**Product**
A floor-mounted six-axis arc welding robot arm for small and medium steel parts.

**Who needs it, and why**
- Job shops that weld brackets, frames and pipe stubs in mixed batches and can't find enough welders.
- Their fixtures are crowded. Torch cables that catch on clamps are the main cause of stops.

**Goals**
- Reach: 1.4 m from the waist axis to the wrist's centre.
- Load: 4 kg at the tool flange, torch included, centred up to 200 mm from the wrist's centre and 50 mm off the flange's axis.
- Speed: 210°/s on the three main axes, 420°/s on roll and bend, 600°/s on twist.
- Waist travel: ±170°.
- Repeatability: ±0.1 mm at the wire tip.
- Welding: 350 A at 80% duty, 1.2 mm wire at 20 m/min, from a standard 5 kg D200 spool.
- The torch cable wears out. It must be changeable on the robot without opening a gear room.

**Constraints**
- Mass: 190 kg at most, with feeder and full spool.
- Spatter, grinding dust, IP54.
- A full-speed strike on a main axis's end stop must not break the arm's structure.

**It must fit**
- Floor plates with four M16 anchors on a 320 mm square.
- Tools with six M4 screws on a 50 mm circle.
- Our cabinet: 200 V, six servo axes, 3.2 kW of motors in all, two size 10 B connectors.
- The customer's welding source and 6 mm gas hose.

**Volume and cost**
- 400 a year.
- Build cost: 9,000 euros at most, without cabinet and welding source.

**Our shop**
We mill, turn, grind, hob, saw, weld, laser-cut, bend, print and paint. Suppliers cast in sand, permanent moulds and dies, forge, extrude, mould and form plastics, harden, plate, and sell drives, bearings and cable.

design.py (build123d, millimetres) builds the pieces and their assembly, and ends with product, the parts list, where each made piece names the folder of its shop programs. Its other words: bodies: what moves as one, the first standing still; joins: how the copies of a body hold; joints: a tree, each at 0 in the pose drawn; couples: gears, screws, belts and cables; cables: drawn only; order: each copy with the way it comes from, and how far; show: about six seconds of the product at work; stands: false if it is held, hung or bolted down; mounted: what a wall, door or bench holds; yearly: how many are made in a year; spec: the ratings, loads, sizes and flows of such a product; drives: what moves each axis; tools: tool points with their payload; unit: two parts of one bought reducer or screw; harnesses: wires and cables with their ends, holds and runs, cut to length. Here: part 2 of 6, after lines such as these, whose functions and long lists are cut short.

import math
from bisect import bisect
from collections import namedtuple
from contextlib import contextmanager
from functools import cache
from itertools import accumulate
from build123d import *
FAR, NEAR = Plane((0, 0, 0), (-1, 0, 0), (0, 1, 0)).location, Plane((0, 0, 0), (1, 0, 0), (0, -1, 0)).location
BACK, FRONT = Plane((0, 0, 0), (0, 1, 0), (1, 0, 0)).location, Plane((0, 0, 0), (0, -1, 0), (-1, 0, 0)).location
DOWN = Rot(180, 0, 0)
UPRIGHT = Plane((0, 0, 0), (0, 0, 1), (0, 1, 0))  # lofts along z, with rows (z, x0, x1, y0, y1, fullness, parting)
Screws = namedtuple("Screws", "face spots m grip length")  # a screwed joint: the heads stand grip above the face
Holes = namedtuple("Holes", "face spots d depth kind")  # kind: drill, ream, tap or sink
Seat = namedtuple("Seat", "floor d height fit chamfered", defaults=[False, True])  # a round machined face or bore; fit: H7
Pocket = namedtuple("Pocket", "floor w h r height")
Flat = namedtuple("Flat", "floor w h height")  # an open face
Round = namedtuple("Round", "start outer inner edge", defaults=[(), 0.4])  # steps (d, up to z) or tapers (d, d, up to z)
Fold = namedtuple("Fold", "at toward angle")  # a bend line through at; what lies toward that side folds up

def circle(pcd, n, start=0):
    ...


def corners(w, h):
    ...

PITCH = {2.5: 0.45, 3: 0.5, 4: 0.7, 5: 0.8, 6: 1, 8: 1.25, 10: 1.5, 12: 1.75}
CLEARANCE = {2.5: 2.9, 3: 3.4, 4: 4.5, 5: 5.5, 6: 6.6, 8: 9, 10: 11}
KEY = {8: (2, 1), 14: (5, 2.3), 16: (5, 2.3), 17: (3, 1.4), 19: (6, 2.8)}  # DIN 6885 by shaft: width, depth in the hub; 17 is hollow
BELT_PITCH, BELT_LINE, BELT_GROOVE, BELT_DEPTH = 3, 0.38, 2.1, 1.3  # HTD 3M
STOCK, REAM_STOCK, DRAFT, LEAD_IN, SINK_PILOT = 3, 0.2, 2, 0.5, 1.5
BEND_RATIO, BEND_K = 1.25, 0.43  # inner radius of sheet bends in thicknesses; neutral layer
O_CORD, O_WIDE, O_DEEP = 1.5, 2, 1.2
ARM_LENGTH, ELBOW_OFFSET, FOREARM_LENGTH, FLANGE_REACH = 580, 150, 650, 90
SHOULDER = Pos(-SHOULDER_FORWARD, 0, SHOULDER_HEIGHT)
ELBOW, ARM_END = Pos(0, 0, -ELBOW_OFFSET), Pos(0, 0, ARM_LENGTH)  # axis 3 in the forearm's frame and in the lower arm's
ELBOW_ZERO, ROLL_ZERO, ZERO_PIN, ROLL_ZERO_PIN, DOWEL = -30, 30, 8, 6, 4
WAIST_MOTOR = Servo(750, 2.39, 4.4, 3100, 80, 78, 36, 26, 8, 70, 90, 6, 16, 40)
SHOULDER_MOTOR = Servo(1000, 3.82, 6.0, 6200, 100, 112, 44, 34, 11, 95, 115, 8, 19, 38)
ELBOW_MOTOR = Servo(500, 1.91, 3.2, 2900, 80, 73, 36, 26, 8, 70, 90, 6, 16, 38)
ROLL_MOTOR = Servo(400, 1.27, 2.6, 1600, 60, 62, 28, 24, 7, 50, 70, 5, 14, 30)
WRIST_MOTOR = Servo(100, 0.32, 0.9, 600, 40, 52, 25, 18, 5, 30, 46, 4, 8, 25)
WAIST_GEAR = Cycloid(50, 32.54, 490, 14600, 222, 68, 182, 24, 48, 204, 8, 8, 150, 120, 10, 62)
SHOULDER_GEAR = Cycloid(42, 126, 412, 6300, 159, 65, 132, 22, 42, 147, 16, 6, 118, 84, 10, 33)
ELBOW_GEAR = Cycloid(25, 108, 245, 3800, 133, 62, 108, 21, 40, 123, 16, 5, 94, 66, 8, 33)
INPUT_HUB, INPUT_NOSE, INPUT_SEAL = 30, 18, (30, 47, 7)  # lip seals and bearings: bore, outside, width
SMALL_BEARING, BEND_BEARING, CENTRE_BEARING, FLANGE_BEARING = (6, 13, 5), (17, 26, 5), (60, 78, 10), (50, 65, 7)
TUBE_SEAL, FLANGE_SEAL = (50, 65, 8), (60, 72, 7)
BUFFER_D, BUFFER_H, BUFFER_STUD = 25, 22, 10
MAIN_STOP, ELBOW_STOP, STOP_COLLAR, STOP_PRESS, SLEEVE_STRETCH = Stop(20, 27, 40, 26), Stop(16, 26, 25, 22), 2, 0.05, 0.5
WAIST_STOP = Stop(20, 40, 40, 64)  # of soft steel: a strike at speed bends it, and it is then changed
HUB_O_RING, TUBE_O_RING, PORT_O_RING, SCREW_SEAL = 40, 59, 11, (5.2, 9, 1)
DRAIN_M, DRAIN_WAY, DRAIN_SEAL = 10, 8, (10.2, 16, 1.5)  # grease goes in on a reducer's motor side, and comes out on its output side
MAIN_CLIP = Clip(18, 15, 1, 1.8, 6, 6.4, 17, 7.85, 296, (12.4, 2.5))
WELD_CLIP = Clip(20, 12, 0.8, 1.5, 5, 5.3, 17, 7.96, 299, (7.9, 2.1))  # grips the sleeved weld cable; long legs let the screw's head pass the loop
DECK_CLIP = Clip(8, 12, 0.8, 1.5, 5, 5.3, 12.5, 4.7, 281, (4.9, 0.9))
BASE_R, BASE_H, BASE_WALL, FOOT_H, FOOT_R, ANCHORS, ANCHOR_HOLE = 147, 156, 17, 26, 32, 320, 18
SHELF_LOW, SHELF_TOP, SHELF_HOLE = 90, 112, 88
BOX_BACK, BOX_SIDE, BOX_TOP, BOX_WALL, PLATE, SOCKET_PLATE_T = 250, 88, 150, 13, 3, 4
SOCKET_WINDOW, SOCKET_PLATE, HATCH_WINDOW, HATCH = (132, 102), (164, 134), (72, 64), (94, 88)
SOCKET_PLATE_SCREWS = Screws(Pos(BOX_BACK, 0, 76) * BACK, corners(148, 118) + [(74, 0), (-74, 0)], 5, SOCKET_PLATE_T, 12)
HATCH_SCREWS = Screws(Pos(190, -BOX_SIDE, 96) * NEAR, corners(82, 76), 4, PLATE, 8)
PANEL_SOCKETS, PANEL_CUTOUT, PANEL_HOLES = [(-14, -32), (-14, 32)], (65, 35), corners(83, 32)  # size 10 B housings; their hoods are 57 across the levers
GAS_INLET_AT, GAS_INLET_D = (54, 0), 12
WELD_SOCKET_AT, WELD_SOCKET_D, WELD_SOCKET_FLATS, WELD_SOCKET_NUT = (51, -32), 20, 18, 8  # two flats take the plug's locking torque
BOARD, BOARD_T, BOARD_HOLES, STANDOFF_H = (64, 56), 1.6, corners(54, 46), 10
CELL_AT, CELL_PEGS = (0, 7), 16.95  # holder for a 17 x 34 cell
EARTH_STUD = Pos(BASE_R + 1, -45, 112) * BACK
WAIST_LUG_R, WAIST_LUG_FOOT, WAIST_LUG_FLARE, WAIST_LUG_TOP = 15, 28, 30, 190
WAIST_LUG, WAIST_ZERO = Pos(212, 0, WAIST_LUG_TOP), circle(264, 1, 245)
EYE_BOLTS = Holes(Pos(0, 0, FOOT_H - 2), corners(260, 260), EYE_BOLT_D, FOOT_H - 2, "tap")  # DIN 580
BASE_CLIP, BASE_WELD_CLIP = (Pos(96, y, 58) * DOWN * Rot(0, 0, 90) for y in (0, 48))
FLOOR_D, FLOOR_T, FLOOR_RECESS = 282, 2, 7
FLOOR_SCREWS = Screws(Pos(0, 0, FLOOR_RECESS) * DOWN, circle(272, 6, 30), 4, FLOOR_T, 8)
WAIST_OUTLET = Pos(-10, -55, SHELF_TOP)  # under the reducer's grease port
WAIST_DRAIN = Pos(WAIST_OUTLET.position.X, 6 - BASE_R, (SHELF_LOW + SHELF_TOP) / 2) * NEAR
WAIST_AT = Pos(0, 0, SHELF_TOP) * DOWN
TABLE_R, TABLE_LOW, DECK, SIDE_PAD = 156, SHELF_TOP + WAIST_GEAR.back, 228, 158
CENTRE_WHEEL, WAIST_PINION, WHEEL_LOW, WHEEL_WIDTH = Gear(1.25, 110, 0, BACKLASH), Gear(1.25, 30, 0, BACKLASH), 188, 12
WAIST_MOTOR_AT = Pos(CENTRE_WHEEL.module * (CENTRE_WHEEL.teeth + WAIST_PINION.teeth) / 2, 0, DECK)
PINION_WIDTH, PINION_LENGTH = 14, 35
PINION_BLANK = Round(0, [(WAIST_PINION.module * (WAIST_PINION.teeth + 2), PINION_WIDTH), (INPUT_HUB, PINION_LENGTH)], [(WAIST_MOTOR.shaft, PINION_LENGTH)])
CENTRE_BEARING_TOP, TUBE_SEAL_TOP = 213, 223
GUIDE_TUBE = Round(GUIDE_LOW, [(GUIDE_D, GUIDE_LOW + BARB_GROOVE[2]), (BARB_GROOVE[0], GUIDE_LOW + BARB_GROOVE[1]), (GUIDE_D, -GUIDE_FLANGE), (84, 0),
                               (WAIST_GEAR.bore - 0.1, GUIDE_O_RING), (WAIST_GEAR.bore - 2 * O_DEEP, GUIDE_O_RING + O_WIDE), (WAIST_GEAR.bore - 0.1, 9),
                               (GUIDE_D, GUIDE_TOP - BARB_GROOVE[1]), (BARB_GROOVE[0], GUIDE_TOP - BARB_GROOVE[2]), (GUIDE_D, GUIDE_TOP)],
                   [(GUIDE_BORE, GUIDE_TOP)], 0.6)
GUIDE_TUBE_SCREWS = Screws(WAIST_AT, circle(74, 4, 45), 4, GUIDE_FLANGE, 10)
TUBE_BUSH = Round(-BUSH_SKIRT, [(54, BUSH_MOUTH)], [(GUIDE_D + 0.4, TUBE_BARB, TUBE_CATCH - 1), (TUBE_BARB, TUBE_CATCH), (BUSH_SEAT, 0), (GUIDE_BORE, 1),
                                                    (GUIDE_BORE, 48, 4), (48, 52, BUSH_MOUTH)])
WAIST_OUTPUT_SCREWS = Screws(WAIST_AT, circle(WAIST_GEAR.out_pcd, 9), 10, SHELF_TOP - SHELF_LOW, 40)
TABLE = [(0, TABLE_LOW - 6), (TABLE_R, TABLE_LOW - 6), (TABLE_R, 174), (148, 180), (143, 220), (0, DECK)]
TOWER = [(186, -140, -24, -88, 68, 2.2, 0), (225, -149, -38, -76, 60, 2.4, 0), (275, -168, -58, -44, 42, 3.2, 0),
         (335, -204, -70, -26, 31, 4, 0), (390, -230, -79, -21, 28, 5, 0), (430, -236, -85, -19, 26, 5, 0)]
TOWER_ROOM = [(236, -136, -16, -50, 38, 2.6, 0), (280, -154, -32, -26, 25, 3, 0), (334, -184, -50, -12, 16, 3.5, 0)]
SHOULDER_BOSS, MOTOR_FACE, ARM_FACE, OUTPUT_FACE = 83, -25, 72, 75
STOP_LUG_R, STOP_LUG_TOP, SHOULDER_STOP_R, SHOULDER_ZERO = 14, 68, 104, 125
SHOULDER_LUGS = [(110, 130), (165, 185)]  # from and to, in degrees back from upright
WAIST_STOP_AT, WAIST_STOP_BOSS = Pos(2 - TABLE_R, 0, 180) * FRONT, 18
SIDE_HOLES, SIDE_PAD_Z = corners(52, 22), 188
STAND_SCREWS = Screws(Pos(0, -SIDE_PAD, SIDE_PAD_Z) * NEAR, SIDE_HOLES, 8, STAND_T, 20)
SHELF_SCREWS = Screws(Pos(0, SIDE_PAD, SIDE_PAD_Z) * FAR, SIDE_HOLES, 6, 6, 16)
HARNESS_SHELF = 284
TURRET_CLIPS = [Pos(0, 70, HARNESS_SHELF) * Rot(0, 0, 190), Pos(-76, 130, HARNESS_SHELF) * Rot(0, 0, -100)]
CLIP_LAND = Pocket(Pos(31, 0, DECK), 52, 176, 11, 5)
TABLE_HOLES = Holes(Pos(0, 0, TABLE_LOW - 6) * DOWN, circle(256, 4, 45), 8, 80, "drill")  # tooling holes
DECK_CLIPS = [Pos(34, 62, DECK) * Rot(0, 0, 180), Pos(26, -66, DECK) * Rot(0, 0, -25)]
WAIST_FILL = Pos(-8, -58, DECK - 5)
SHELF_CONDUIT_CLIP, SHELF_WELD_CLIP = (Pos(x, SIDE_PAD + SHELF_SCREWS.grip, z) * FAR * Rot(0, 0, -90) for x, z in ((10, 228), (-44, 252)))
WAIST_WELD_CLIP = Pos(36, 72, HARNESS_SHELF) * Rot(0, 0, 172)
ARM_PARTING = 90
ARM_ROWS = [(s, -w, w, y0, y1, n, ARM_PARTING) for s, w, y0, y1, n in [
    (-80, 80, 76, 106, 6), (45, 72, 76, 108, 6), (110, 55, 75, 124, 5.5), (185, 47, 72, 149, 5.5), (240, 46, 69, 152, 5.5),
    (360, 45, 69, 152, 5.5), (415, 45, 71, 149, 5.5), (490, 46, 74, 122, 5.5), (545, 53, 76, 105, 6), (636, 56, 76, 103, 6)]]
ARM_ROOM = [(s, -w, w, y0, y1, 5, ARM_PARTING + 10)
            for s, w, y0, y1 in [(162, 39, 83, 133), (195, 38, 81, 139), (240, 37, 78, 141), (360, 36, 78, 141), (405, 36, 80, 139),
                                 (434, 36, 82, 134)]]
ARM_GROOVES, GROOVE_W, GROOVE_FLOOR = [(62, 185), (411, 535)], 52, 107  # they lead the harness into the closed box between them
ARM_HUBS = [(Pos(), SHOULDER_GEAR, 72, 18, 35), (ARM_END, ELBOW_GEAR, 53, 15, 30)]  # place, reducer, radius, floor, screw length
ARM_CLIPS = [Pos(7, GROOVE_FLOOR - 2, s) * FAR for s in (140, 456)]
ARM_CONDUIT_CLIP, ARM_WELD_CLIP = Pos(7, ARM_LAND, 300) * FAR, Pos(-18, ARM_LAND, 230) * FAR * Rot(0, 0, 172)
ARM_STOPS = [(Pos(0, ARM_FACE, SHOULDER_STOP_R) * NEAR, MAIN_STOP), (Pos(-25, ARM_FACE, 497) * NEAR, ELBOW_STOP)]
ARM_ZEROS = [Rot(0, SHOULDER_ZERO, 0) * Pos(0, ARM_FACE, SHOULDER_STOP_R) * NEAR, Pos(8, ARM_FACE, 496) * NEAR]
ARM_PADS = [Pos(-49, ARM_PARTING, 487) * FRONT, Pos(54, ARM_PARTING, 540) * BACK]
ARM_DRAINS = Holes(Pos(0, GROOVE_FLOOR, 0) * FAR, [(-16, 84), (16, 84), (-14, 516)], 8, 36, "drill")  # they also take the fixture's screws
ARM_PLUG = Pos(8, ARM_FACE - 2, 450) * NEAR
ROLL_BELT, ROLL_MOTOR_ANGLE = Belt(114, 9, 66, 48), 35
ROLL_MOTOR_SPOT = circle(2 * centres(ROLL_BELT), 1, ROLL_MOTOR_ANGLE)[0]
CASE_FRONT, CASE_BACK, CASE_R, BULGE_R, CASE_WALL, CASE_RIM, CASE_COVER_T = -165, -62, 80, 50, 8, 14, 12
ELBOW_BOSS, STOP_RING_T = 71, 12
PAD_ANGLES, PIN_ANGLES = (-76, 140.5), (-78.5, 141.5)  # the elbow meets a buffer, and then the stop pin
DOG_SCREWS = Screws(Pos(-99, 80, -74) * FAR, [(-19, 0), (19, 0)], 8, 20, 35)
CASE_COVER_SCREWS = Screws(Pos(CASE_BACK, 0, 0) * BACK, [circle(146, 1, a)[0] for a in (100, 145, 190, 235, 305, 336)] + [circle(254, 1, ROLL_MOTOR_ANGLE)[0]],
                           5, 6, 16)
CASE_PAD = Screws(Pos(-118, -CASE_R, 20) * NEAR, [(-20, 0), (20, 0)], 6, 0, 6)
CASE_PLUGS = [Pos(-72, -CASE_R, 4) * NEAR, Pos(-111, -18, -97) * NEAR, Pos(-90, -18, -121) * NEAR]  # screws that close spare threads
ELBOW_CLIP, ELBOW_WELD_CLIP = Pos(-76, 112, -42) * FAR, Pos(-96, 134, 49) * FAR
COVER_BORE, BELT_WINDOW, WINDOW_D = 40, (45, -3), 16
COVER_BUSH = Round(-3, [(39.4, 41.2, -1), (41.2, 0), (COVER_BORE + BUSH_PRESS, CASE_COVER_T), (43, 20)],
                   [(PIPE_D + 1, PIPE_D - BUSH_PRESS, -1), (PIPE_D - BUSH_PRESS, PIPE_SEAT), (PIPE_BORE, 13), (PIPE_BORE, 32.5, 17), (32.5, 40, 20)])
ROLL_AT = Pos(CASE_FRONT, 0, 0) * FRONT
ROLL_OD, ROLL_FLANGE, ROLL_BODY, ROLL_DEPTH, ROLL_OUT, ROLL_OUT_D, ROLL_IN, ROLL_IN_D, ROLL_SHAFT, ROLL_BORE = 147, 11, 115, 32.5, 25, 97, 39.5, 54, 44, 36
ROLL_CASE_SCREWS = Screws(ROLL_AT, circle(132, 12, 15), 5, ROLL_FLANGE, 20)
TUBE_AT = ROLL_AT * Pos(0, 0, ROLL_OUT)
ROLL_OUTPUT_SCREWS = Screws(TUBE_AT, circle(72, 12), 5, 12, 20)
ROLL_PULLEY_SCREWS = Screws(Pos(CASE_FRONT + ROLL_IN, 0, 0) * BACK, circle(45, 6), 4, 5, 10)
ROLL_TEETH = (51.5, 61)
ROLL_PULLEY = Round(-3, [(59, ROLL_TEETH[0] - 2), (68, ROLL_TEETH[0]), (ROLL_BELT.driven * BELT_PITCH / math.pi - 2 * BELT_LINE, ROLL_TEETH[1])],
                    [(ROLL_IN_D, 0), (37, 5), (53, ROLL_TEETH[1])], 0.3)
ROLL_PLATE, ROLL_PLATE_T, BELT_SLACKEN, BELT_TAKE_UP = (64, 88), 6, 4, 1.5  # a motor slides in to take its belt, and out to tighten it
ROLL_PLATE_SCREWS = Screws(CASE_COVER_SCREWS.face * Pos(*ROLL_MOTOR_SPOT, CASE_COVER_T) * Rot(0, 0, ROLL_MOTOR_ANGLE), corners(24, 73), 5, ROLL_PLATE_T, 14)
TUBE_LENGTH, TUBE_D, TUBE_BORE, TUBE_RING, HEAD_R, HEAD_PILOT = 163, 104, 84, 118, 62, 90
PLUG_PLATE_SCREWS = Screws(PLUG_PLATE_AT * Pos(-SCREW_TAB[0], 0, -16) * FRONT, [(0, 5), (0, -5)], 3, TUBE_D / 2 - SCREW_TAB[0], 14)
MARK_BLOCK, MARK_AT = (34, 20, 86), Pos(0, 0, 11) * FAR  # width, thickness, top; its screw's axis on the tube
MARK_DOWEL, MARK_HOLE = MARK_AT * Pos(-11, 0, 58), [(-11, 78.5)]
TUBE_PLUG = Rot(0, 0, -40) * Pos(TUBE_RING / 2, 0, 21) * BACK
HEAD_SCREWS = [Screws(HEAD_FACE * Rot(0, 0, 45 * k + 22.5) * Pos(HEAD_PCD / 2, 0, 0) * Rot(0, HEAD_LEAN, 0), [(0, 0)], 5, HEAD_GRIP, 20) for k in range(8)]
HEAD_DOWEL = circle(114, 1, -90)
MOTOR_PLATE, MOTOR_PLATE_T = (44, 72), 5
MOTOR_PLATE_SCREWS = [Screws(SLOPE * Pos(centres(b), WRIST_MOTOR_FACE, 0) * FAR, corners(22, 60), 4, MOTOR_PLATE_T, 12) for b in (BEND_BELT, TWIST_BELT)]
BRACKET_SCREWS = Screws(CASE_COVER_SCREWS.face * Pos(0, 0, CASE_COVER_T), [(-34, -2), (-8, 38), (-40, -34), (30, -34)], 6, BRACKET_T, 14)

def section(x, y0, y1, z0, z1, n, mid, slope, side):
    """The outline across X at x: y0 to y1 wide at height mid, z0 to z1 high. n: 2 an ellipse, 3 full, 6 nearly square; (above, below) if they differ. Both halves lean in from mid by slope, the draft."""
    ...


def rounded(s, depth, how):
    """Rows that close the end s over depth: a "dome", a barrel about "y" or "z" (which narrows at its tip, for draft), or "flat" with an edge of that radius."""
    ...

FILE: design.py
def even(rows):
    """Rows at even steps, on curves that pass through the given ones and never overshoot them: a loft through uneven sections bulges."""
    flat = [(*r[:5], *(r[5] if isinstance(r[5], tuple) else (r[5], r[5])), r[6]) for r in rows]
    steps = [math.hypot(b[0] - a[0], max(abs(v - u) for u, v in zip(a[1:5], b[1:5]))) for a, b in zip(flat, flat[1:])]
    rates = [[(v - u) / h for u, v in zip(a, b)] for a, b, h in zip(flat, flat[1:], steps)]
    slopes = [rates[0], *([2 * p * q / (p + q) if p * q > 0 else 0 for p, q in zip(a, b)] for a, b in zip(rates, rates[1:])), rates[-1]]
    out, count = [], min(max(round(sum(steps) / 15), 20), 40)
    for i in range(count):
        s, k = i * sum(steps) / (count - 1), 0
        while k < len(steps) - 1 and s > steps[k]:
            s, k = s - steps[k], k + 1
        t, h = s / steps[k], steps[k]
        r = [(1 + 2 * t) * (1 - t) ** 2 * a + t * (1 - t) ** 2 * h * p + t * t * (3 - 2 * t) * b + t * t * (t - 1) * h * q
             for a, b, p, q in zip(flat[k], flat[k + 1], slopes[k], slopes[k + 1])]
        out.append((*r[:5], (r[5], r[6]), r[7]))
    return out


def laid(rows, wall, start, end, past):
    rows = [(*r[:5], r[5] if len(r) > 5 else 2.5, r[6] if len(r) > 6 else (r[3] + r[4]) / 2) for r in rows]
    if wall:
        slope = lambda k, i: (rows[min(k + 1, len(rows) - 1)][i] - rows[max(k - 1, 0)][i]) / (rows[min(k + 1, len(rows) - 1)][0] - rows[max(k - 1, 0)][0])
        rows = [(r[0], *(r[i] + wall * math.hypot(1, slope(k, i)) * (1 if i % 2 else -1) for i in range(1, 5)), *r[5:]) for k, r in enumerate(rows)]
    for way, how in ((1, start), (-1, end)):
        first, rest = (rows[0], rows[1:]) if way > 0 else (rows[-1], rows[-2::-1])
        first = (first[0] + way * (wall if how else -past * bool(wall)), *first[1:])
        rows = ((rounded(first, way * max(how[0] - wall, 1), how[1]) if how else [first]) + rest)[::way]
    return even(rows)


def body(rows, wall=0.0, start=None, end=None, side=0, past=1.0, draft=1.5, at=Plane.XY):
    """A smooth solid along X through rows (x, y0, y1, z0, z1, n, mid); n and mid may be left off; mid = z0 (a flat bottom) is for solid bodies with square or dome ends only.
    start, end: (depth, "dome", "y", "z" or "flat") closes that end inside the first or last x, round or with an edge radius, and the next row lies further in than depth; None cuts it square and leaves it open.
    With wall: the room inside, which runs past an open end. side: 1 or -1 gives only what lies above or below mid; a room then reaches 1 past it, so that a half shell is the one less the other. at: where X, Y and Z lie."""
    rows = [(*r[:6], r[6] - side * bool(wall)) for r in laid(rows, wall, start, end, past)]
    near = [(rows[max(k - 1, 0)], rows[min(k + 1, len(rows) - 1)]) for k in range(len(rows))]
    steep = [min(math.hypot(1, max(abs(b[1] - a[1]), abs(b[2] - a[2])) / (b[0] - a[0])), 4) for a, b in near]
    return Solid.make_loft([at * section(*r, math.tan(math.radians(draft)) * s, side) for r, s in zip(rows, steep)])


# ================================================================ sketches and features
def hull(circles, inset=0):
    """The face inside a band round circles (x, y, r), given anticlockwise."""
    rounds = [(Vector(x, y), r - inset) for x, y, r in circles]
    pairs = list(zip(rounds, rounds[1:] + rounds[:1]))
    turns = [math.atan2((b - a).Y, (b - a).X) - math.acos((ra - rb) / (b - a).length) for (a, ra), (b, rb) in pairs]
    edges = []
    for ((a, ra), (b, rb)), t, after in zip(pairs, turns, turns[1:] + turns[:1]):
        ways = [Vector(math.cos(u), math.sin(u)) for u in (t, t + (after - t) % math.tau / 2, after)]
        edges += [Edge.make_line(a + ways[0] * ra, b + ways[0] * rb), Edge.make_three_point_arc(*(b + w * rb for w in ways))]
    return Face(Wire(edges))


def oblong(w, h, r):
    return hull([(x, y, r) for x, y in corners(w - 2 * r, h - 2 * r)])


def disc(r):
    return Face(Wire.make_circle(r))


def pad(outline, height, edge=0, draft=DRAFT):
    """A drafted boss on z = 0, with its top edge rounded."""
    with BuildPart() as boss:
        extrude(outline, height, taper=draft)
        if edge:
            fillet(boss.edges().group_by(Axis.Z)[-1], edge)
    return boss.part


def drafted(w, h, reach):
    """A block that narrows by a degree on both sides of a parting on z = 0."""
    half = pad(oblong(w, h, 5), reach, 0, 1)
    return half + half.mirror(Plane.XY)


def block(x, y, z, r=0):
    with BuildPart() as solid:
        with Locations((sum(x) / 2, sum(y) / 2, sum(z) / 2)):
            Box(x[1] - x[0], y[1] - y[0], z[1] - z[0])
        if r:
            fillet(solid.edges(), r)
    return solid.part


def spun(points, r=0):
    """A solid of revolution about z through points (radius, z), its corners rounded by r."""
    with BuildPart() as solid:
        with BuildSketch(Plane.XZ) as half:
            with BuildLine():
                Polyline(*points, close=True)
            make_face()
            if r:
                fillet([v for v in half.vertices() if v.X > 0.01], r)
        revolve(axis=Axis.Z)
    return solid.part


def contour(shape):
    """The half section (radius, z) of a turned piece, anticlockwise, with its square outer corners chamfered."""
    def side(steps):
        starts = [shape.start, *(s[-1] for s in steps)]
        return [p for s, z in zip(steps, starts) for p in ((s[0] / 2, z), (s[-2] / 2, s[-1]))]

    top = shape.outer[-1][-1]
    blind = [(0, top)] if not shape.inner or shape.inner[-1][-1] < top else []
    points = [Vector(p) for p in dict.fromkeys(side(shape.outer) + side([*shape.inner, *blind])[::-1])]
    out = []
    for a, b, c in zip(points[-1:] + points[:-1], points, points[1:] + points[:1]):
        u, v, size = (b - a).normalized(), (c - b).normalized(), min(shape.edge, 0.4 * (b - a).length, 0.4 * (c - b).length)
        drilled = u.Y + v.Y < 0 and b.X < 10 and shape.start < b.Y < top
        out += [b - u * size, b + v * size] if b.X and u.cross(v).Z > 0.9 and not drilled else [b]
    return [(p.X, p.Y) for p in out]


def turned(shape):
    return spun(contour(shape))


def ring(bore, outside, z0, z1, edge=0.3):
    return turned(Round(z0, [(outside, z1)], [(bore, z1)] if bore else (), edge))


def tapped(screws, face=None, through=0):
    depth = through or math.ceil(screws.length - screws.grip + 2 * PITCH[screws.m])
    return Holes(screws.face if face is None else face, screws.spots, screws.m, depth, "tap")


def passed(screws, face=None):
    return Holes((screws.face if face is None else face) * Pos(0, 0, screws.grip), screws.spots, CLEARANCE[screws.m], screws.grip + 0.5, "drill")


def tap(face, m, depth):
    return Holes(face, [(0, 0)], m, depth, "tap")


def ream(face, d, depth):
    return Holes(face, [(0, 0)], d, depth, "ream")


def sunk(screws, d, height, face=None):
    """Counterbores for the heads."""
    return [Seat((screws.face if face is None else face) * Pos(x, y, screws.grip), d, height) for x, y in screws.spots]


def machine(*features):
    """Cuts faces, bores, pockets and holes from the part that is being built."""
    for f in features:
        if isinstance(f, Holes):
            r = f.d / 2
            lower = [(r, -f.depth), (0, -f.depth)]
            if f.kind == "tap":  # the core hole runs on under the thread
                core, end = r - PITCH[f.d] / 2, -f.depth - 2 * PITCH[f.d]
                lower[1:] = [(core, -f.depth), (core, end), (0, end)]
            if f.kind == "ream":  # and the drilled hole under the reamed one
                lower[1:] = [(r - REAM_STOCK / 2, -f.depth), (r - REAM_STOCK / 2, -f.depth - 1), (0, -f.depth - 1)]
            if f.kind == "sink":  # a cone of 90 degrees over a pilot hole
                lower = [(r, 0), (SINK_PILOT / 2, SINK_PILOT / 2 - r), (SINK_PILOT / 2, -f.depth), (0, -f.depth)]
            drill = spun([(0, 0.5), (r, 0.5), *lower])
            cutters = [f.face * Pos(*spot) * drill for spot in f.spots]
        elif isinstance(f, Seat):
            r = f.d / 2
            mouth = [(r, f.height - LEAD_IN), (r + LEAD_IN, f.height)] if f.fit and f.chamfered else [(r, f.height)]
            cutters = [f.floor * spun([(0, 0), (r, 0), *mouth, (0, f.height)])]
        else:
            outline = (oblong(f.w, f.h, f.r) if isinstance(f, Pocket) else Face.make_rect(f.w, f.h) if isinstance(f, Flat)
                       else hull([(0, s * (f.h - f.w) / 2, f.w / 2) for s in (1, -1)]))
            cutters = [f.floor * Solid.extrude(outline, (0, 0, f.height))]
        add(cutters, mode=Mode.SUBTRACT)


def spur(gear):
    """The outline of an involute gear of 20 degrees, with a tooth on x."""
    pressure, r = math.radians(20), gear.module * gear.teeth / 2
    base, root, tip = r * math.cos(pressure), r + gear.module * (gear.shift - 1.25), r + gear.module * (gear.shift + 1)
    half = (gear.module * (math.pi / 2 + 2 * gear.shift * math.tan(pressure)) - gear.backlash) / (2 * r) + math.tan(pressure) - pressure

    def flank(radius, tooth, side):
        roll = math.acos(min(base / radius, 1))
        angle = math.tau * tooth / gear.teeth + side * (half - math.tan(roll) + roll)
        return Vector(radius * math.cos(angle), radius * math.sin(angle))

    low, edges = max(base, root), []
    for k in range(gear.teeth):
        for side in (-1, 1):
            edges.append(Edge.make_three_point_arc(*(flank(v, k, side) for v in (low, (low + tip) / 2, tip + 0.05))))
            if low > root:
                edges.append(Edge.make_line(flank(root, k, side), flank(low, k, side)))
        edges += [Edge.make_line(flank(tip + 0.05, k, -1), flank(tip + 0.05, k, 1)), Edge.make_line(flank(root, k, 1), flank(root, k + 1, -1))]
    return Wire(edges)


def cut_teeth(gear, z0, z1):
    gaps = Face(Wire.make_circle(gear.module * (gear.teeth / 2 + 3)), [spur(gear)])
    extrude(Pos(0, 0, z0) * gaps, z1 - z0, dir=(0, 0, 1), mode=Mode.SUBTRACT)


def allowance(t, angle):
    """The length of flat sheet that goes into a bend."""
    return math.radians(abs(angle)) * (BEND_RATIO + BEND_K) * t


def setback(t, angle, outside):
    """From a bend line in the flat to the corner in which the outer or the inner faces would meet."""
    return (BEND_RATIO + outside) * t * math.tan(math.radians(abs(angle)) / 2) - allowance(t, angle) / 2


def folded(flat, t, folds):
    """The sheet on z = 0, bent along each line in turn, the outermost first."""
    sheet = Solid.extrude(flat.face(), (0, 0, t))
    for at, toward, angle in folds:
        way, length = Vector(toward), allowance(t, angle)
        start = Vector(at) - way * length / 2
        fixed = sheet.split(Plane(start, z_dir=way), Keep.BOTTOM)
        leaf = sheet.split(Plane(start + way * length, z_dir=way), Keep.TOP)
        hinge = Axis(start + Vector(0, 0, t + BEND_RATIO * t if angle > 0 else -BEND_RATIO * t), way.cross(Vector(0, 0, angle)))
        cuts = [f for f in fixed.faces() if f.normal_at().dot(way) > 0.999 and abs((f.center() - start).dot(way)) < 1e-4]
        sheet = fixed.fuse(*(Solid.revolve(f, abs(angle), hinge) for f in cuts), leaf.translate(-way * length).rotate(hinge, abs(angle)))
    return sheet


def pierce(spots, d):
    """Round holes in the sketch that is being drawn."""
    with Locations(*spots):
        Circle(d / 2, mode=Mode.SUBTRACT)


def clip_screw(place, size=MAIN_CLIP):
    return place * Pos(size.screw, 0, 0)


def case_screws(gear, at):
    return Screws(at * Pos(0, 0, -gear.back), circle(gear.pcd, gear.n, 180 / gear.n), gear.m, gear.back - gear.front, 40 if gear.m > 6 else 30)


def motor_screws(motor, face, length=None):
    return Screws(face, circle(motor.pcd, 4 if motor.frame > 40 else 2, 45), motor.m, motor.flange, length or (25 if motor.m > 6 else 20))


def grease_fill(motor, centre):
    return centre * Pos(motor.frame / 2 + 7, MOTOR_FACE, 0) * NEAR


def reducer_seat(gear, at, faced):
    """Face, O-ring step, pilot and threads for a cycloidal reducer's case."""
    face = at * Pos(0, 0, -gear.back)
    return [Seat(face, faced, 8), Seat(face * Pos(0, 0, -O_DEEP), gear.body + 2 * O_WIDE, O_DEEP),
            Seat(face * Pos(0, 0, -15), gear.body, 15 - O_DEEP, True), tapped(case_screws(gear, at))]


def joint_features(gear, motor, centre, boss):
    """A housing with the reducer on the far side, and the motor and its lip seal on the near side."""
    at, face = centre * Pos(0, OUTPUT_FACE, 0) * FAR, centre * Pos(0, MOTOR_FACE, 0) * NEAR
    fill = grease_fill(motor, centre)
    return [*reducer_seat(gear, at, 2 * boss + 4), Seat(at * Pos(0, 0, -gear.length - 4), gear.out + 4, 16),
            Seat(face, 2 * boss + 2, 8), Seat(face * Pos(0, 0, -4), motor.pilot, 4, True), Seat(face * Pos(0, 0, -18), INPUT_SEAL[1], 14, True),
            Seat(face * Pos(0, 0, -38), 38, 20), tapped(motor_screws(motor, face)),
            Holes(fill, [(0, 0)], 5, 46, "drill"), tap(fill, 6, 10)]


def joint_boss(r, gear):
    top = OUTPUT_FACE - gear.back + STOCK
    return FAR * spun([(0, MOTOR_FACE - STOCK), (r - 2, MOTOR_FACE - STOCK), (r, 0), (r - 1, top), (0, top)], 2)


def joint_room(gear, reach=0):
    """The cored way through a joint's boss."""
    low, floor, top = MOTOR_FACE - STOCK - 1 - reach, OUTPUT_FACE - gear.length - 1, OUTPUT_FACE - gear.back + STOCK + 1 + reach
    return FAR * spun([(0, low), (14, low), (16, floor), (gear.out / 2 - 1, floor), (gear.out / 2 - 3, top), (0, top)])


# ================================================================ base
def base_skin():
    floor, lug = Pos(0, 0, -STOCK), Pos(WAIST_LUG.position.X, 0, BOX_TOP - 4)
    with BuildPart() as base:
        add(floor * pad(disc(BASE_R), BASE_H + 2 * STOCK, 2))
        add(floor * Pos((BOX_BACK + 106) / 2, 0) * pad(oblong(BOX_BACK - 94, 2 * BOX_SIDE + 11, 12), BOX_TOP + STOCK, 5, 1.5))
        fillet(base.edges(Select.NEW), 4)
        for x, y in corners(ANCHORS, ANCHORS):
            add(floor * pad(hull([(x / 2, y / 2, FOOT_R + 22), (x, y, FOOT_R)]), FOOT_H + STOCK, 5, 4))
        add(lug * pad(disc(WAIST_LUG_FOOT), 28, 0, WAIST_LUG_FLARE))
        fillet(base.edges(Select.NEW), 6)
        add(lug * pad(disc(WAIST_LUG_R), WAIST_LUG_TOP + STOCK - lug.position.Z, 1))  # the turret's stop pin meets it
        add(Pos(0, 0, BASE_H + 4) * DOWN * pad(disc(BASE_R - 22), BASE_H - SHELF_TOP - 3, 6, 4), mode=Mode.SUBTRACT)  # recess for the reducer
    return base.part


def base_room(reach=0):
    """The hollow under the shelf and in the socket box; reach lengthens it through its openings."""
    r, low, side = BASE_R - BASE_WALL, -STOCK - 1 - reach, BOX_SIDE - BOX_WALL
    with BuildPart() as room:
        add(Pos(0, 0, -STOCK) * pad(disc(r), SHELF_LOW + 1, 8))
        add(Pos(0, 0, -STOCK) * DOWN * pad(disc(r), -STOCK - low, 0, 5))
        add(pad(disc(SHELF_HOLE / 2), SHELF_TOP + 6 + reach))
        add(block((BASE_R + 1, BOX_BACK - BOX_WALL), (-side, side), (BOX_WALL, BOX_TOP - BOX_WALL), 6))
        add(block((90, BASE_R + 20), (8 - side, side - 8), (BOX_WALL + 3, SHELF_LOW - 6), 6))
        add(SOCKET_PLATE_SCREWS.face * Pos(0, 0, -20) * pad(oblong(*SOCKET_WINDOW, 6), 28 + reach, 0, 0))
        add(HATCH_SCREWS.face * Pos(0, 0, -20) * pad(oblong(*HATCH_WINDOW, 6), 28 + reach, 0, 0))
        post = (clip_screw(BASE_CLIP).position + BASE_WELD_CLIP.position) / 2
        add(Pos(post.X, post.Y - 2, SHELF_LOW) * DOWN * pad(oblong(24, 88, 11), SHELF_LOW - post.Z + 2, 2, 3), mode=Mode.SUBTRACT)
    return room.part


BASE_SOLE = [Flat(DOWN * Pos(30, 0), 470, 400, 5), Holes(DOWN, [(-140, 100), (-140, -100)], 10, 14, "ream"),
             Seat(FLOOR_SCREWS.face, FLOOR_D + 1, FLOOR_RECESS), tapped(FLOOR_SCREWS)]
BASE_BOLT_HOLES = [passed(WAIST_OUTPUT_SCREWS), Holes(DOWN, corners(ANCHORS, ANCHORS), ANCHOR_HOLE, FOOT_H + 1, "drill")]
EARTH_HOLE = tap(EARTH_STUD, 6, 12)
BASE_GREASE_WAY = [Holes(WAIST_OUTLET, [(0, 0)], DRAIN_WAY, SHELF_TOP - WAIST_DRAIN.position.Z, "drill"),
                   Holes(WAIST_DRAIN, [(0, 0)], DRAIN_WAY, WAIST_OUTLET.position.Y - WAIST_DRAIN.position.Y + DRAIN_WAY, "drill")]
ANCHOR_SEATS = [Seat(EYE_BOLTS.face * Pos(*spot), d, 5) for spots, d in ((corners(ANCHORS, ANCHORS), 36), (EYE_BOLTS.spots, 32)) for spot in spots]
BASE_FEATURES = [
    Seat(Pos(0, 0, SHELF_LOW) * DOWN, WAIST_GEAR.out_pcd + 24, 5), Seat(BASE_CLIP * Pos(9, 0), 52, 5), tap(clip_screw(BASE_CLIP), 6, 12),
    Pocket(BASE_WELD_CLIP * Pos(13, 0), 48, 26, 11, 5), tap(clip_screw(BASE_WELD_CLIP, WELD_CLIP), 5, 10),
    Seat(WAIST_OUTLET * Pos(0, 0, -O_DEEP), PORT_O_RING + 2 * O_CORD, O_DEEP), Seat(WAIST_DRAIN, 20, 5), tap(WAIST_DRAIN, DRAIN_M, 14),
    Seat(Pos(0, 0, BASE_H), 2 * BASE_R, 5), Seat(WAIST_LUG, 44, 5),
    Holes(Pos(0, 0, BASE_H), WAIST_ZERO, ZERO_PIN, 12, "ream"),
    Seat(Pos(0, 0, SHELF_TOP + 4), WAIST_GEAR.out + 20, 4), Seat(Pos(0, 0, SHELF_TOP), WAIST_GEAR.out, 4, True), Seat(Pos(0, 0, SHELF_LOW - 1), SHELF_HOLE, 24),
    Flat(SOCKET_PLATE_SCREWS.face, 190, 164, 8), tapped(SOCKET_PLATE_SCREWS),
    Pocket(HATCH_SCREWS.face, HATCH[0] + 3, HATCH[1] + 3, 7, 8), tapped(HATCH_SCREWS)]


@cache
def make_base():
    with BuildPart() as base:
        add(base_skin())
        add(base_room(), mode=Mode.SUBTRACT)
        machine(*BASE_SOLE, *ANCHOR_SEATS, *BASE_FEATURES, *BASE_BOLT_HOLES, EYE_BOLTS, EARTH_HOLE, *BASE_GREASE_WAY)
    return base.part


def base_floor_flat():
    with BuildSketch() as flat:
        Circle(FLOOR_D / 2)
        pierce(FLOOR_SCREWS.spots, CLEARANCE[4])
    return flat.sketch


@cache
def make_base_floor():
    """It keeps the loops of axis 1 in the base, and off the foundation."""
    with BuildPart() as floor:
        extrude(base_floor_flat(), FLOOR_T)
    return floor.part


def socket_plate_flat():
    with BuildSketch() as flat:
        RectangleRounded(*SOCKET_PLATE, 8)
        pierce(SOCKET_PLATE_SCREWS.spots, CLEARANCE[5])
        with Locations(*PANEL_SOCKETS):
            RectangleRounded(*PANEL_CUTOUT, 3, mode=Mode.SUBTRACT)
        pierce([GAS_INLET_AT], GAS_INLET_D + 0.5)
        add(Pos(*WELD_SOCKET_AT) * (disc(WELD_SOCKET_D / 2 + 0.2) & Face.make_rect(WELD_SOCKET_FLATS + 0.2, 2 * WELD_SOCKET_D)), mode=Mode.SUBTRACT)
    return flat.sketch


SOCKET_PLATE_FEATURES = [Holes(Pos(*at, SOCKET_PLATE_T), PANEL_HOLES, 4, SOCKET_PLATE_T, "tap") for at in PANEL_SOCKETS]


@cache
def make_socket_plate():
    with BuildPart() as plate:
        extrude(socket_plate_flat(), SOCKET_PLATE_T)
        machine(*SOCKET_PLATE_FEATURES)
    return plate.part


def battery_hatch_flat():
    with BuildSketch() as flat:
        RectangleRounded(*HATCH, 6)
        pierce(HATCH_SCREWS.spots, CLEARANCE[4])
        pierce(BOARD_HOLES, CLEARANCE[3])
    return flat.sketch


@cache
def make_battery_hatch():
    with BuildPart() as hatch:
        extrude(battery_hatch_flat(), PLATE)
    return hatch.part


@cache
def make_battery_board():
    with BuildPart() as board:
        with BuildSketch():
            Rectangle(*BOARD)
            pierce(BOARD_HOLES, 3.2)
            pierce([(CELL_AT[0] + s * CELL_PEGS / 2, CELL_AT[1]) for s in (1, -1)], 3.2)
        extrude(amount=BOARD_T)
    return board.part


# ================================================================ waist and turret
GUIDE_TUBE_FEATURES = [passed(GUIDE_TUBE_SCREWS, DOWN)]


@cache
def make_guide_tube():
    with BuildPart() as tube:
        add(turned(GUIDE_TUBE))
        machine(*GUIDE_TUBE_FEATURES)
    return tube.part


@cache
def make_tube_bush():
    """A bell mouth for each end of the guide tube, so that the harness slides on plastic. Its skirt goes over the tube, and snaps into a groove."""
    return turned(TUBE_BUSH)


def stop_pin_shape(size):
    """A hard stop: pressed into its casting at full diameter, up to the collar. A low head keeps the sleeve on."""
    top = STOP_COLLAR + size.length
    return Round(-size.seat, [(size.d + STOP_PRESS, 0), (size.d + 6, STOP_COLLAR), (size.d, top), (size.d + 2, top + 2)], (), 0.8)


@cache
def make_stop_pin(size):
    return turned(stop_pin_shape(size))


def keyway(shaft, z0, z1):
    width, depth = KEY[shaft]
    add(block((0, shaft / 2 + depth), (-width / 2, width / 2), (z0, z1)), mode=Mode.SUBTRACT)


@cache
def make_waist_pinion():
    with BuildPart() as pinion:
        add(turned(PINION_BLANK))
        cut_teeth(WAIST_PINION, 0, PINION_WIDTH)
        keyway(WAIST_MOTOR.shaft, 0, PINION_LENGTH)
    return pinion.part

def turret_skin():
    with BuildPart() as turret:
        with BuildSketch(Plane.XZ) as table:
            Polygon(*TABLE, align=None)
            fillet(table.vertices().sort_by(Axis.Y)[-2], 14)
            fillet([v for v in table.vertices() if TABLE_LOW < v.Y < SIDE_PAD_Z], 4)
        revolve(axis=Axis.Z)
        add(Pos(0, 0, TABLE_LOW + 94.5) * FAR * drafted(400, 200, TABLE_R + 1), mode=Mode.INTERSECT)
        add(body(TOWER, at=UPRIGHT))
        add(SHOULDER * joint_boss(SHOULDER_BOSS, SHOULDER_GEAR))
        add(WAIST_MOTOR_AT * spun([(0, -30), (57, -30), (56, 2), (0, 4)], 1.5))
        for side in (STAND_SCREWS, SHELF_SCREWS):
            add(side.face * Pos(0, 0, -30) * pad(oblong(80, 48, 10), 30 + STOCK, 2))
        add(WAIST_STOP_AT * spun([(0, -20), (WAIST_STOP_BOSS + 1, -20), (WAIST_STOP_BOSS, STOCK), (0, STOCK + 1)], 1.5))
        for half, height in ((FAR, 26), (NEAR, 18)):
            add(CLIP_LAND.floor * Pos(0, 0, -7) * half * pad(oblong(CLIP_LAND.w - 6, 22, 3), CLIP_LAND.h / 2 - 6, 2, 1))
            add(SHOULDER * Rot(0, sum(SHOULDER_LUGS[0]) / 2, 0) * half * pad(hull([(0, 50, 44), (18, 102, 19), (-18, 102, 19)]), height, 3))
        for lug in SHOULDER_LUGS:
            outline = hull([(*circle(2 * SHOULDER_STOP_R, 1, 90 + angle)[0], STOP_LUG_R) for angle in lug])
            add(SHOULDER * Pos(0, 20, 0) * FAR * pad(outline, STOP_LUG_TOP - 20, 2, 1.5))
    return turret.part


def turret_rooms(reach=0):
    low, r = TABLE_LOW - 7 - reach, WAIST_GEAR.body / 2 - STOCK
    waist = spun([(0, low), (r, low), (r, TABLE_LOW + 12), (75, TABLE_LOW + 12), (75, 199), (23, 199), (23, DECK + 1 + reach), (0, DECK + 1 + reach)])
    pinion = WAIST_MOTOR_AT * ring(0, 40, -51, 5 + reach, 1)
    return [waist + pinion, SHOULDER * joint_room(SHOULDER_GEAR, reach), body(TOWER_ROOM, start=(6, "flat"), end=(6, "flat"), at=UPRIGHT)]


TURRET_FEATURES = [
    *reducer_seat(WAIST_GEAR, WAIST_AT, 2 * TABLE_R + 4), Seat(Pos(0, 0, 202) * DOWN, 156, 28),
    Seat(Pos(0, 0, CENTRE_BEARING_TOP) * DOWN, CENTRE_BEARING[1], 11, True), Seat(Pos(0, 0, CENTRE_BEARING_TOP + 1) * DOWN, 73, 1),
    Seat(Pos(0, 0, TUBE_SEAL_TOP) * DOWN, TUBE_SEAL[1], 9, True), Seat(Pos(0, 0, DECK + 2) * DOWN, 54, 8),
    Seat(WAIST_MOTOR_AT, 118, 5), Seat(WAIST_MOTOR_AT * Pos(0, 0, -O_DEEP), WAIST_MOTOR.pilot + 2 * O_WIDE, O_DEEP),
    Seat(WAIST_MOTOR_AT * Pos(0, 0, -4), WAIST_MOTOR.pilot, 4 - O_DEEP, True), Seat(WAIST_MOTOR_AT * Pos(0, 0, -54), 46, 50),
    tapped(motor_screws(WAIST_MOTOR, WAIST_MOTOR_AT)), CLIP_LAND, *(tap(clip_screw(clip, DECK_CLIP), 5, 10) for clip in DECK_CLIPS),
    Seat(WAIST_FILL, 16, 4), Holes(WAIST_FILL, [(0, 0)], 5, 22, "drill"), tap(WAIST_FILL, 6, 10),
    *joint_features(SHOULDER_GEAR, SHOULDER_MOTOR, SHOULDER, SHOULDER_BOSS),
    Holes(Pos(0, 0, DECK - 6), WAIST_ZERO, ZERO_PIN + 0.2, 46, "drill"), ream(Pos(*WAIST_ZERO[0], TABLE_LOW) * DOWN, ZERO_PIN, 18),
    ream(SHOULDER * ARM_ZEROS[0] * Pos(0, 0, ARM_FACE - STOP_LUG_TOP) * DOWN, ZERO_PIN, 14),
    Seat(WAIST_STOP_AT, WAIST_STOP.sleeve + 4, 5), ream(WAIST_STOP_AT, WAIST_STOP.d, WAIST_STOP.seat + 2),
    *(f for side in (STAND_SCREWS, SHELF_SCREWS) for f in (Flat(side.face, 84, 50, 5), tapped(side)))]


@cache
def make_turret():
    with BuildPart() as turret:
        add(turret_skin())
        add(turret_rooms(), mode=Mode.SUBTRACT)
        machine(TABLE_HOLES, *TURRET_FEATURES)
    return turret.part


SHELF_RISE = HARNESS_SHELF - SIDE_PAD_Z
SHELF_LINE = SHELF_RISE - setback(SHELF_SCREWS.grip, 90, True)
SHELF_FOLDS = [Fold((0, SHELF_LINE), (0, 1), -90)]
SHELF_FEATURES = [tap(SHELF_SCREWS.face.inverse() * clip_screw(clip), 6, SHELF_SCREWS.grip) for clip in TURRET_CLIPS]
SHELF_FEATURES += [tap(SHELF_SCREWS.face.inverse() * clip_screw(*clip), 5, SHELF_SCREWS.grip)
                   for clip in ((SHELF_CONDUIT_CLIP, DECK_CLIP), (SHELF_WELD_CLIP, WELD_CLIP), (WAIST_WELD_CLIP, WELD_CLIP))]


def harness_shelf_flat():
    with BuildSketch() as flat:
        Polygon((-38, -22), (38, -22), (96, 55), (96, SHELF_LINE + 66), (40, SHELF_LINE + 106), (-38, SHELF_LINE + 92), align=None)
        fillet(flat.vertices(), 6)
        pierce(SIDE_HOLES, CLEARANCE[6])
    return flat.sketch


@cache
def make_harness_shelf():
    with BuildPart() as shelf:
        add(folded(harness_shelf_flat(), SHELF_SCREWS.grip, SHELF_FOLDS))
        machine(*SHELF_FEATURES)
    return shelf.part


# ================================================================ lower arm
def lower_arm_skin():
    with BuildPart() as arm:
        add(body(ARM_ROWS, start=(ARM_ROWS[0][2], "z"), end=(ARM_ROWS[-1][2], "z"), at=UPRIGHT))
        rise = ARM_PARTING - 2 - ARM_FACE
        for centre, gear, r, floor, _ in ARM_HUBS:
            add(centre * Pos(0, ARM_PARTING - 2, 0) * NEAR * pad(disc(r), rise + STOCK, 1))
            add(centre * Pos(0, 120, 0) * NEAR * pad(disc(gear.out_pcd / 2 + 14), 118 - OUTPUT_FACE - floor, 2, 4), mode=Mode.SUBTRACT)
        for seat, size in ARM_STOPS:
            add(seat * Pos(0, 0, -rise) * pad(disc(size.d / 2 + 7), rise + 2, 1, 5))
        for half, height in ((FAR, 6), (NEAR, 14)):  # the ear for the shoulder's gauge pin
            add(Rot(0, SHOULDER_ZERO, 0) * Pos(0, ARM_PARTING, 0) * half * pad(hull([(0, 80, 18), (0, SHOULDER_STOP_R, 11)]), height, 2))
        add(ARM_PLUG * Pos(0, 0, -8) * pad(disc(10), 10, 1, 10))
        for seat in ARM_PADS:
            add(seat * Pos(0, 0, -10) * pad(disc(13), 10, 1, 0))
    return arm.part


def lower_arm_room(reach=0):
    with BuildPart() as room:
        add(body(ARM_ROOM, start=(8, "flat"), end=(8, "flat"), at=UPRIGHT))
        for start, end in ARM_GROOVES:
            add(Pos(0, GROOVE_FLOOR, (start + end) / 2) * FAR * pad(oblong(GROOVE_W, end - start, 20), 48 + reach, 0, 0))
    return room.part


def arm_screws(centre, gear, r, floor, length):
    return Screws(centre * Pos(0, OUTPUT_FACE, 0) * FAR, circle(gear.out_pcd, 9), gear.out_m, floor, length)


def hub_drain(centre, floor):
    return centre * Pos(0, OUTPUT_FACE + floor, 0) * FAR


def hub_features(centre, gear, r, floor, length):
    return [Seat(centre * Pos(0, ARM_FACE, 0) * NEAR, 2 * r + 4, 5), Seat(centre * Pos(0, OUTPUT_FACE, 0) * NEAR, gear.out, OUTPUT_FACE - ARM_FACE, True),
            Seat(centre * Pos(0, OUTPUT_FACE + O_DEEP, 0) * NEAR, HUB_O_RING + 2 * O_CORD, O_DEEP),
            Seat(hub_drain(centre, floor), gear.out_pcd + 20, 4), passed(arm_screws(centre, gear, r, floor, length)),
            tap(hub_drain(centre, floor), DRAIN_M, floor - O_DEEP)]


ARM_PAD_FEATURES = [tap(seat, 8, BUFFER_STUD + 3) for seat in ARM_PADS]
LOWER_ARM_FEATURES = [
    *(f for hub in ARM_HUBS for f in hub_features(*hub)),
    *(f for seat, size in ARM_STOPS for f in (Seat(seat, size.d + 14, 6), ream(seat, size.d, size.seat + 1))), Seat(ARM_PLUG, 24, 4), tap(ARM_PLUG, 6, 10),
    *(ream(place, ZERO_PIN, 26) for place in ARM_ZEROS),
    *(f for clip, size in ((ARM_CONDUIT_CLIP, DECK_CLIP), (ARM_WELD_CLIP, WELD_CLIP))
      for f in (Seat(clip * Pos(6, 0), 36, 5), tap(clip_screw(clip, size), 5, 10))),
    *(f for clip in ARM_CLIPS for f in (Pocket(clip * Pos(7, 0), GROOVE_W - 8, 24, 7, 4), tap(clip_screw(clip), 6, 12)))]


@cache
def make_lower_arm():
    with BuildPart() as arm:
        add(lower_arm_skin())
        add(lower_arm_room(), mode=Mode.SUBTRACT)
        machine(ARM_DRAINS, *LOWER_ARM_FEATURES, *ARM_PAD_FEATURES)
    return arm.part


# ================================================================ elbow
CASE_OUTLINE = [(0, 0, CASE_R), (*ROLL_MOTOR_SPOT, BULGE_R)]
ELBOW_EAR = ELBOW * Rot(0, -ELBOW_ZERO, 0) * ARM_END.inverse() * ARM_ZEROS[1] * Pos(0, 0, ARM_FACE)


def elbow_housing_skin():
    leg = [(0, -ELBOW_OFFSET, 60), (-84, -82, 16), (-126, -78, 16)]
    with BuildPart() as housing:
        add(NEAR * pad(hull(leg), 18, 8, 4))
        mirror(about=Plane.XZ)
        add(block((CASE_BACK - 1, 0), (-30, 30), (-CASE_R - 10, 0), 4), mode=Mode.SUBTRACT)  # room for the cover
        with BuildPart() as case:
            length = CASE_BACK - CASE_FRONT + 2 * STOCK
            extrude(Pos(CASE_FRONT - STOCK - 2, 0, 0) * BACK * hull(CASE_OUTLINE), length + 4)
            fillet(case.edges().group_by(Axis.X)[0], 14)
            add(Pos((CASE_FRONT + CASE_BACK) / 2, 0, 0) * FAR * drafted(length + 2, 260, 130), mode=Mode.INTERSECT)
        with BuildPart():  # the boss is flat where the cover passes over it
            add(ELBOW * joint_boss(ELBOW_BOSS, ELBOW_GEAR))
            add(Pos(0, 0, -CASE_R - 81) * FAR * drafted(160, 160, 60), mode=Mode.INTERSECT)
        for half, height in ((Rot(0, 180, 0), 24), (Pos(), 6)):
            add(ELBOW_EAR * half * pad(hull([(0, 0, 11), (0, 24, 16)]), height, 2))
        add(DOG_SCREWS.face * Pos(0, 0, -66) * pad(oblong(64, 26, 10), 68, 2, 1))
        add(ELBOW_WELD_CLIP * Pos(6, 0, -22) * pad(oblong(36, 20, 8), 24, 2))
        add(CASE_PAD.face * Pos(0, 0, -20) * pad(oblong(66, 26, 10), 22, 1, 6))
        add(ELBOW_CLIP * Pos(9, 0, -62) * pad(oblong(42, 24, 10), 64, 2))
        add(Pos(-118, 0, CASE_R - 8) * pad(disc(16), 16, 3, 6))
    return housing.part


def elbow_housing_rooms(reach=0):
    with BuildPart() as room:
        extrude(Pos(CASE_FRONT + 18, 0, 0) * BACK * hull(CASE_OUTLINE, CASE_WALL), CASE_BACK - CASE_FRONT - 34)
        fillet(room.edges().group_by(Axis.X)[0] + room.edges().group_by(Axis.X)[-1], 4)
        extrude(Pos(CASE_BACK - 20, 0, 0) * BACK * hull(CASE_OUTLINE, CASE_RIM), 24 + reach)
        extrude(Pos(CASE_FRONT + 20, 0, 0) * FRONT * disc(ROLL_BODY / 2 - STOCK), 24 + reach)
    return [room.part, ELBOW * joint_room(ELBOW_GEAR, reach)]


ELBOW_HOUSING_FEATURES = [
    *joint_features(ELBOW_GEAR, ELBOW_MOTOR, ELBOW, ELBOW_BOSS), Seat(ELBOW_CLIP * Pos(10, 0), 52, 4), tap(clip_screw(ELBOW_CLIP), 6, 12),
    Seat(ELBOW_WELD_CLIP * Pos(6, 0), 42, 4), tap(clip_screw(ELBOW_WELD_CLIP, WELD_CLIP), 5, 10), Pocket(DOG_SCREWS.face, 68, 30, 9, 4), tapped(DOG_SCREWS),
    Pocket(CASE_PAD.face, 70, 30, 9, 4), tapped(CASE_PAD, through=12), *(tap(place, 6, 8) for place in CASE_PLUGS),
    ream(ELBOW_EAR * Pos(0, 0, -24) * DOWN, ZERO_PIN, 32), Holes(ROLL_AT * Rot(0, 0, ROLL_ZERO), MARK_HOLE, ROLL_ZERO_PIN, 10, "ream"),
    Flat(ROLL_AT * Pos(-20, 10), 200, 178, 5), Seat(ROLL_AT * Pos(0, 0, -19), ROLL_BODY, 19, True), tapped(ROLL_CASE_SCREWS),
    Pocket(CASE_COVER_SCREWS.face * Pos(20, 10.7), 204, 182, 50, 5), tapped(CASE_COVER_SCREWS)]


@cache
def make_elbow_housing():
    with BuildPart() as housing:
        add(elbow_housing_skin())
        add(elbow_housing_rooms(), mode=Mode.SUBTRACT)
        machine(*ELBOW_HOUSING_FEATURES)
    return housing.part


def arm_at(angle):
    """The lower arm's frame in the forearm's, with the elbow at this angle."""
    return ELBOW * Rot(0, -angle, 0) * ARM_END.inverse()


STOP_RING_AT = ELBOW * Pos(0, OUTPUT_FACE - ELBOW_GEAR.front, 0) * FAR
STOP_RING_HOLES = passed(case_screws(ELBOW_GEAR, Pos())._replace(grip=STOP_RING_T), Pos())


def stop_ring_flat():
    with BuildSketch() as flat:
        Circle(ELBOW_BOSS)
        for angle, side in zip(PIN_ANGLES, (1, -1)):
            x, y, _ = (STOP_RING_AT.inverse() * arm_at(angle) * ARM_STOPS[1][0]).position
            horn = [(u, side * (v + ELBOW_STOP.sleeve / 2)) for u, v in ((58, 0), (98, 0), (98, 12), (42, 42))]
            Polygon(*horn[::side], align=None, rotation=math.degrees(math.atan2(y, x)))
        fillet([v for v in flat.vertices() if abs(v.Y) > 0.01], 3)
        pierce([(0, 0)], ELBOW_GEAR.body + 0.4)
    return flat.sketch


@cache
def make_stop_ring():
    """It lies under all the screws of the elbow reducer's case; a horn meets the stop pin at each end of the travel."""
    with BuildPart() as horns:
        extrude(stop_ring_flat(), STOP_RING_T)
        machine(STOP_RING_HOLES)
    return horns.part


STOP_DOG_HOLES = passed(DOG_SCREWS, Pos())


def stop_dog_flat():
    front, rear = ([tuple((DOG_SCREWS.face.inverse() * arm_at(angle) * seat * Pos(0, s * BUFFER_D / 2, BUFFER_H)).position)[:2] for s in (1, -1)]
                   for angle, seat in zip(PAD_ANGLES, ARM_PADS))
    with BuildSketch() as flat:
        Polygon(*rear[::-1], (-29, -12), *front, (31, -4), (31, 12), align=None)
        fillet(flat.vertices(), 2)
    return flat.sketch


@cache
def make_stop_dog():
    """Each of its two noses lands square on one of the lower arm's buffers."""
    with BuildPart() as dog:
        extrude(stop_dog_flat(), DOG_SCREWS.grip)
        machine(STOP_DOG_HOLES)
    return dog.part


def elbow_cover_flat():
    with BuildSketch() as flat:
        add(hull(CASE_OUTLINE))
        pierce([(0, 0)], COVER_BORE - 2)
        pierce([ROLL_MOTOR_SPOT], 59)
        pierce([BELT_WINDOW], WINDOW_D)  # to steer the belt onto the motor's pulley, and to read its tension
    return flat.sketch


ELBOW_COVER_SEATS = [*sunk(CASE_COVER_SCREWS, 10, 6, Pos()), Seat(Pos(0, 0, -0.5), COVER_BORE, CASE_COVER_T + 0.5, True)]
ELBOW_COVER_HOLES = [passed(CASE_COVER_SCREWS, Pos()),
                     *(tapped(s, CASE_COVER_SCREWS.face.inverse() * s.face, CASE_COVER_T) for s in (ROLL_PLATE_SCREWS, BRACKET_SCREWS))]


@cache
def make_elbow_cover():
    with BuildPart() as cover:
        extrude(elbow_cover_flat(), CASE_COVER_T)
        machine(*ELBOW_COVER_SEATS, *ELBOW_COVER_HOLES)
    return cover.part


@cache
def make_cover_bush():
    """A bell mouth, which grips the guide pipe's rear end."""
    return turned(COVER_BUSH)


def motor_plate_flat(size, corner, screws, motor):
    with BuildSketch() as flat:
        RectangleRounded(*size, corner)
        pierce([(0, 0)], motor.pilot + 0.3)
        with Locations(*screws.spots), Locations(((BELT_SLACKEN - BELT_TAKE_UP) / 2, 0)):
            SlotCenterToCenter(BELT_SLACKEN + BELT_TAKE_UP, CLEARANCE[screws.m], mode=Mode.SUBTRACT)
    return flat.sketch


def roll_motor_plate_flat():
    return motor_plate_flat(ROLL_PLATE, 14, ROLL_PLATE_SCREWS, ROLL_MOTOR)


def wrist_motor_plate_flat():
    return motor_plate_flat(MOTOR_PLATE, 6, MOTOR_PLATE_SCREWS[0], WRIST_MOTOR)


ROLL_PLATE_FEATURES = [tapped(motor_screws(ROLL_MOTOR, Pos(0, 0, ROLL_PLATE_T)), through=ROLL_PLATE_T)]
WRIST_PLATE_FEATURES = [tapped(motor_screws(WRIST_MOTOR, DOWN), through=MOTOR_PLATE_T)]


@cache
def make_roll_motor_plate():
    with BuildPart() as plate:
        extrude(roll_motor_plate_flat(), ROLL_PLATE_T)
        machine(*ROLL_PLATE_FEATURES)
    return plate.part


@cache
def make_wrist_motor_plate():
    with BuildPart() as plate:
        extrude(wrist_motor_plate_flat(), MOTOR_PLATE_T)
        machine(*WRIST_PLATE_FEATURES)
    return plate.part


def cut_grooves(teeth, z0, z1):
    with BuildSketch(Plane.XY.offset(z0)) as grooves:
        with PolarLocations(teeth * BELT_PITCH / math.tau - BELT_LINE - BELT_DEPTH + 2, teeth):
            SlotOverall(4, BELT_GROOVE)
    extrude(grooves.sketch, z1 - z0, mode=Mode.SUBTRACT)


ROLL_PULLEY_FEATURES = [Holes(DOWN, ROLL_PULLEY_SCREWS.spots, CLEARANCE[4], 6, "drill")]


@cache
def make_roll_pulley():
    with BuildPart() as pulley:
        add(turned(ROLL_PULLEY))
        cut_grooves(ROLL_BELT.driven, *ROLL_TEETH)
        machine(*ROLL_PULLEY_FEATURES)
    return pulley.part


# ================================================================ forearm
FOREARM_TUBE_FEATURES = [
    Holes(DOWN, ROLL_OUTPUT_SCREWS.spots, CLEARANCE[5], 13, "drill"), Holes(Pos(0, 0, TUBE_LENGTH), HEAD_DOWEL, DOWEL, 11, "ream"),
    *(passed(s, TUBE_AT.inverse() * s.face)._replace(depth=s.grip + 2) for s in (*HEAD_SCREWS, PLUG_PLATE_SCREWS))]
FOREARM_TUBE_PORTS = [tap(MARK_AT * Pos(0, 0, TUBE_RING / 2), 6, 11), ream(MARK_DOWEL, DOWEL, 5), tap(TUBE_PLUG, 6, 10)]
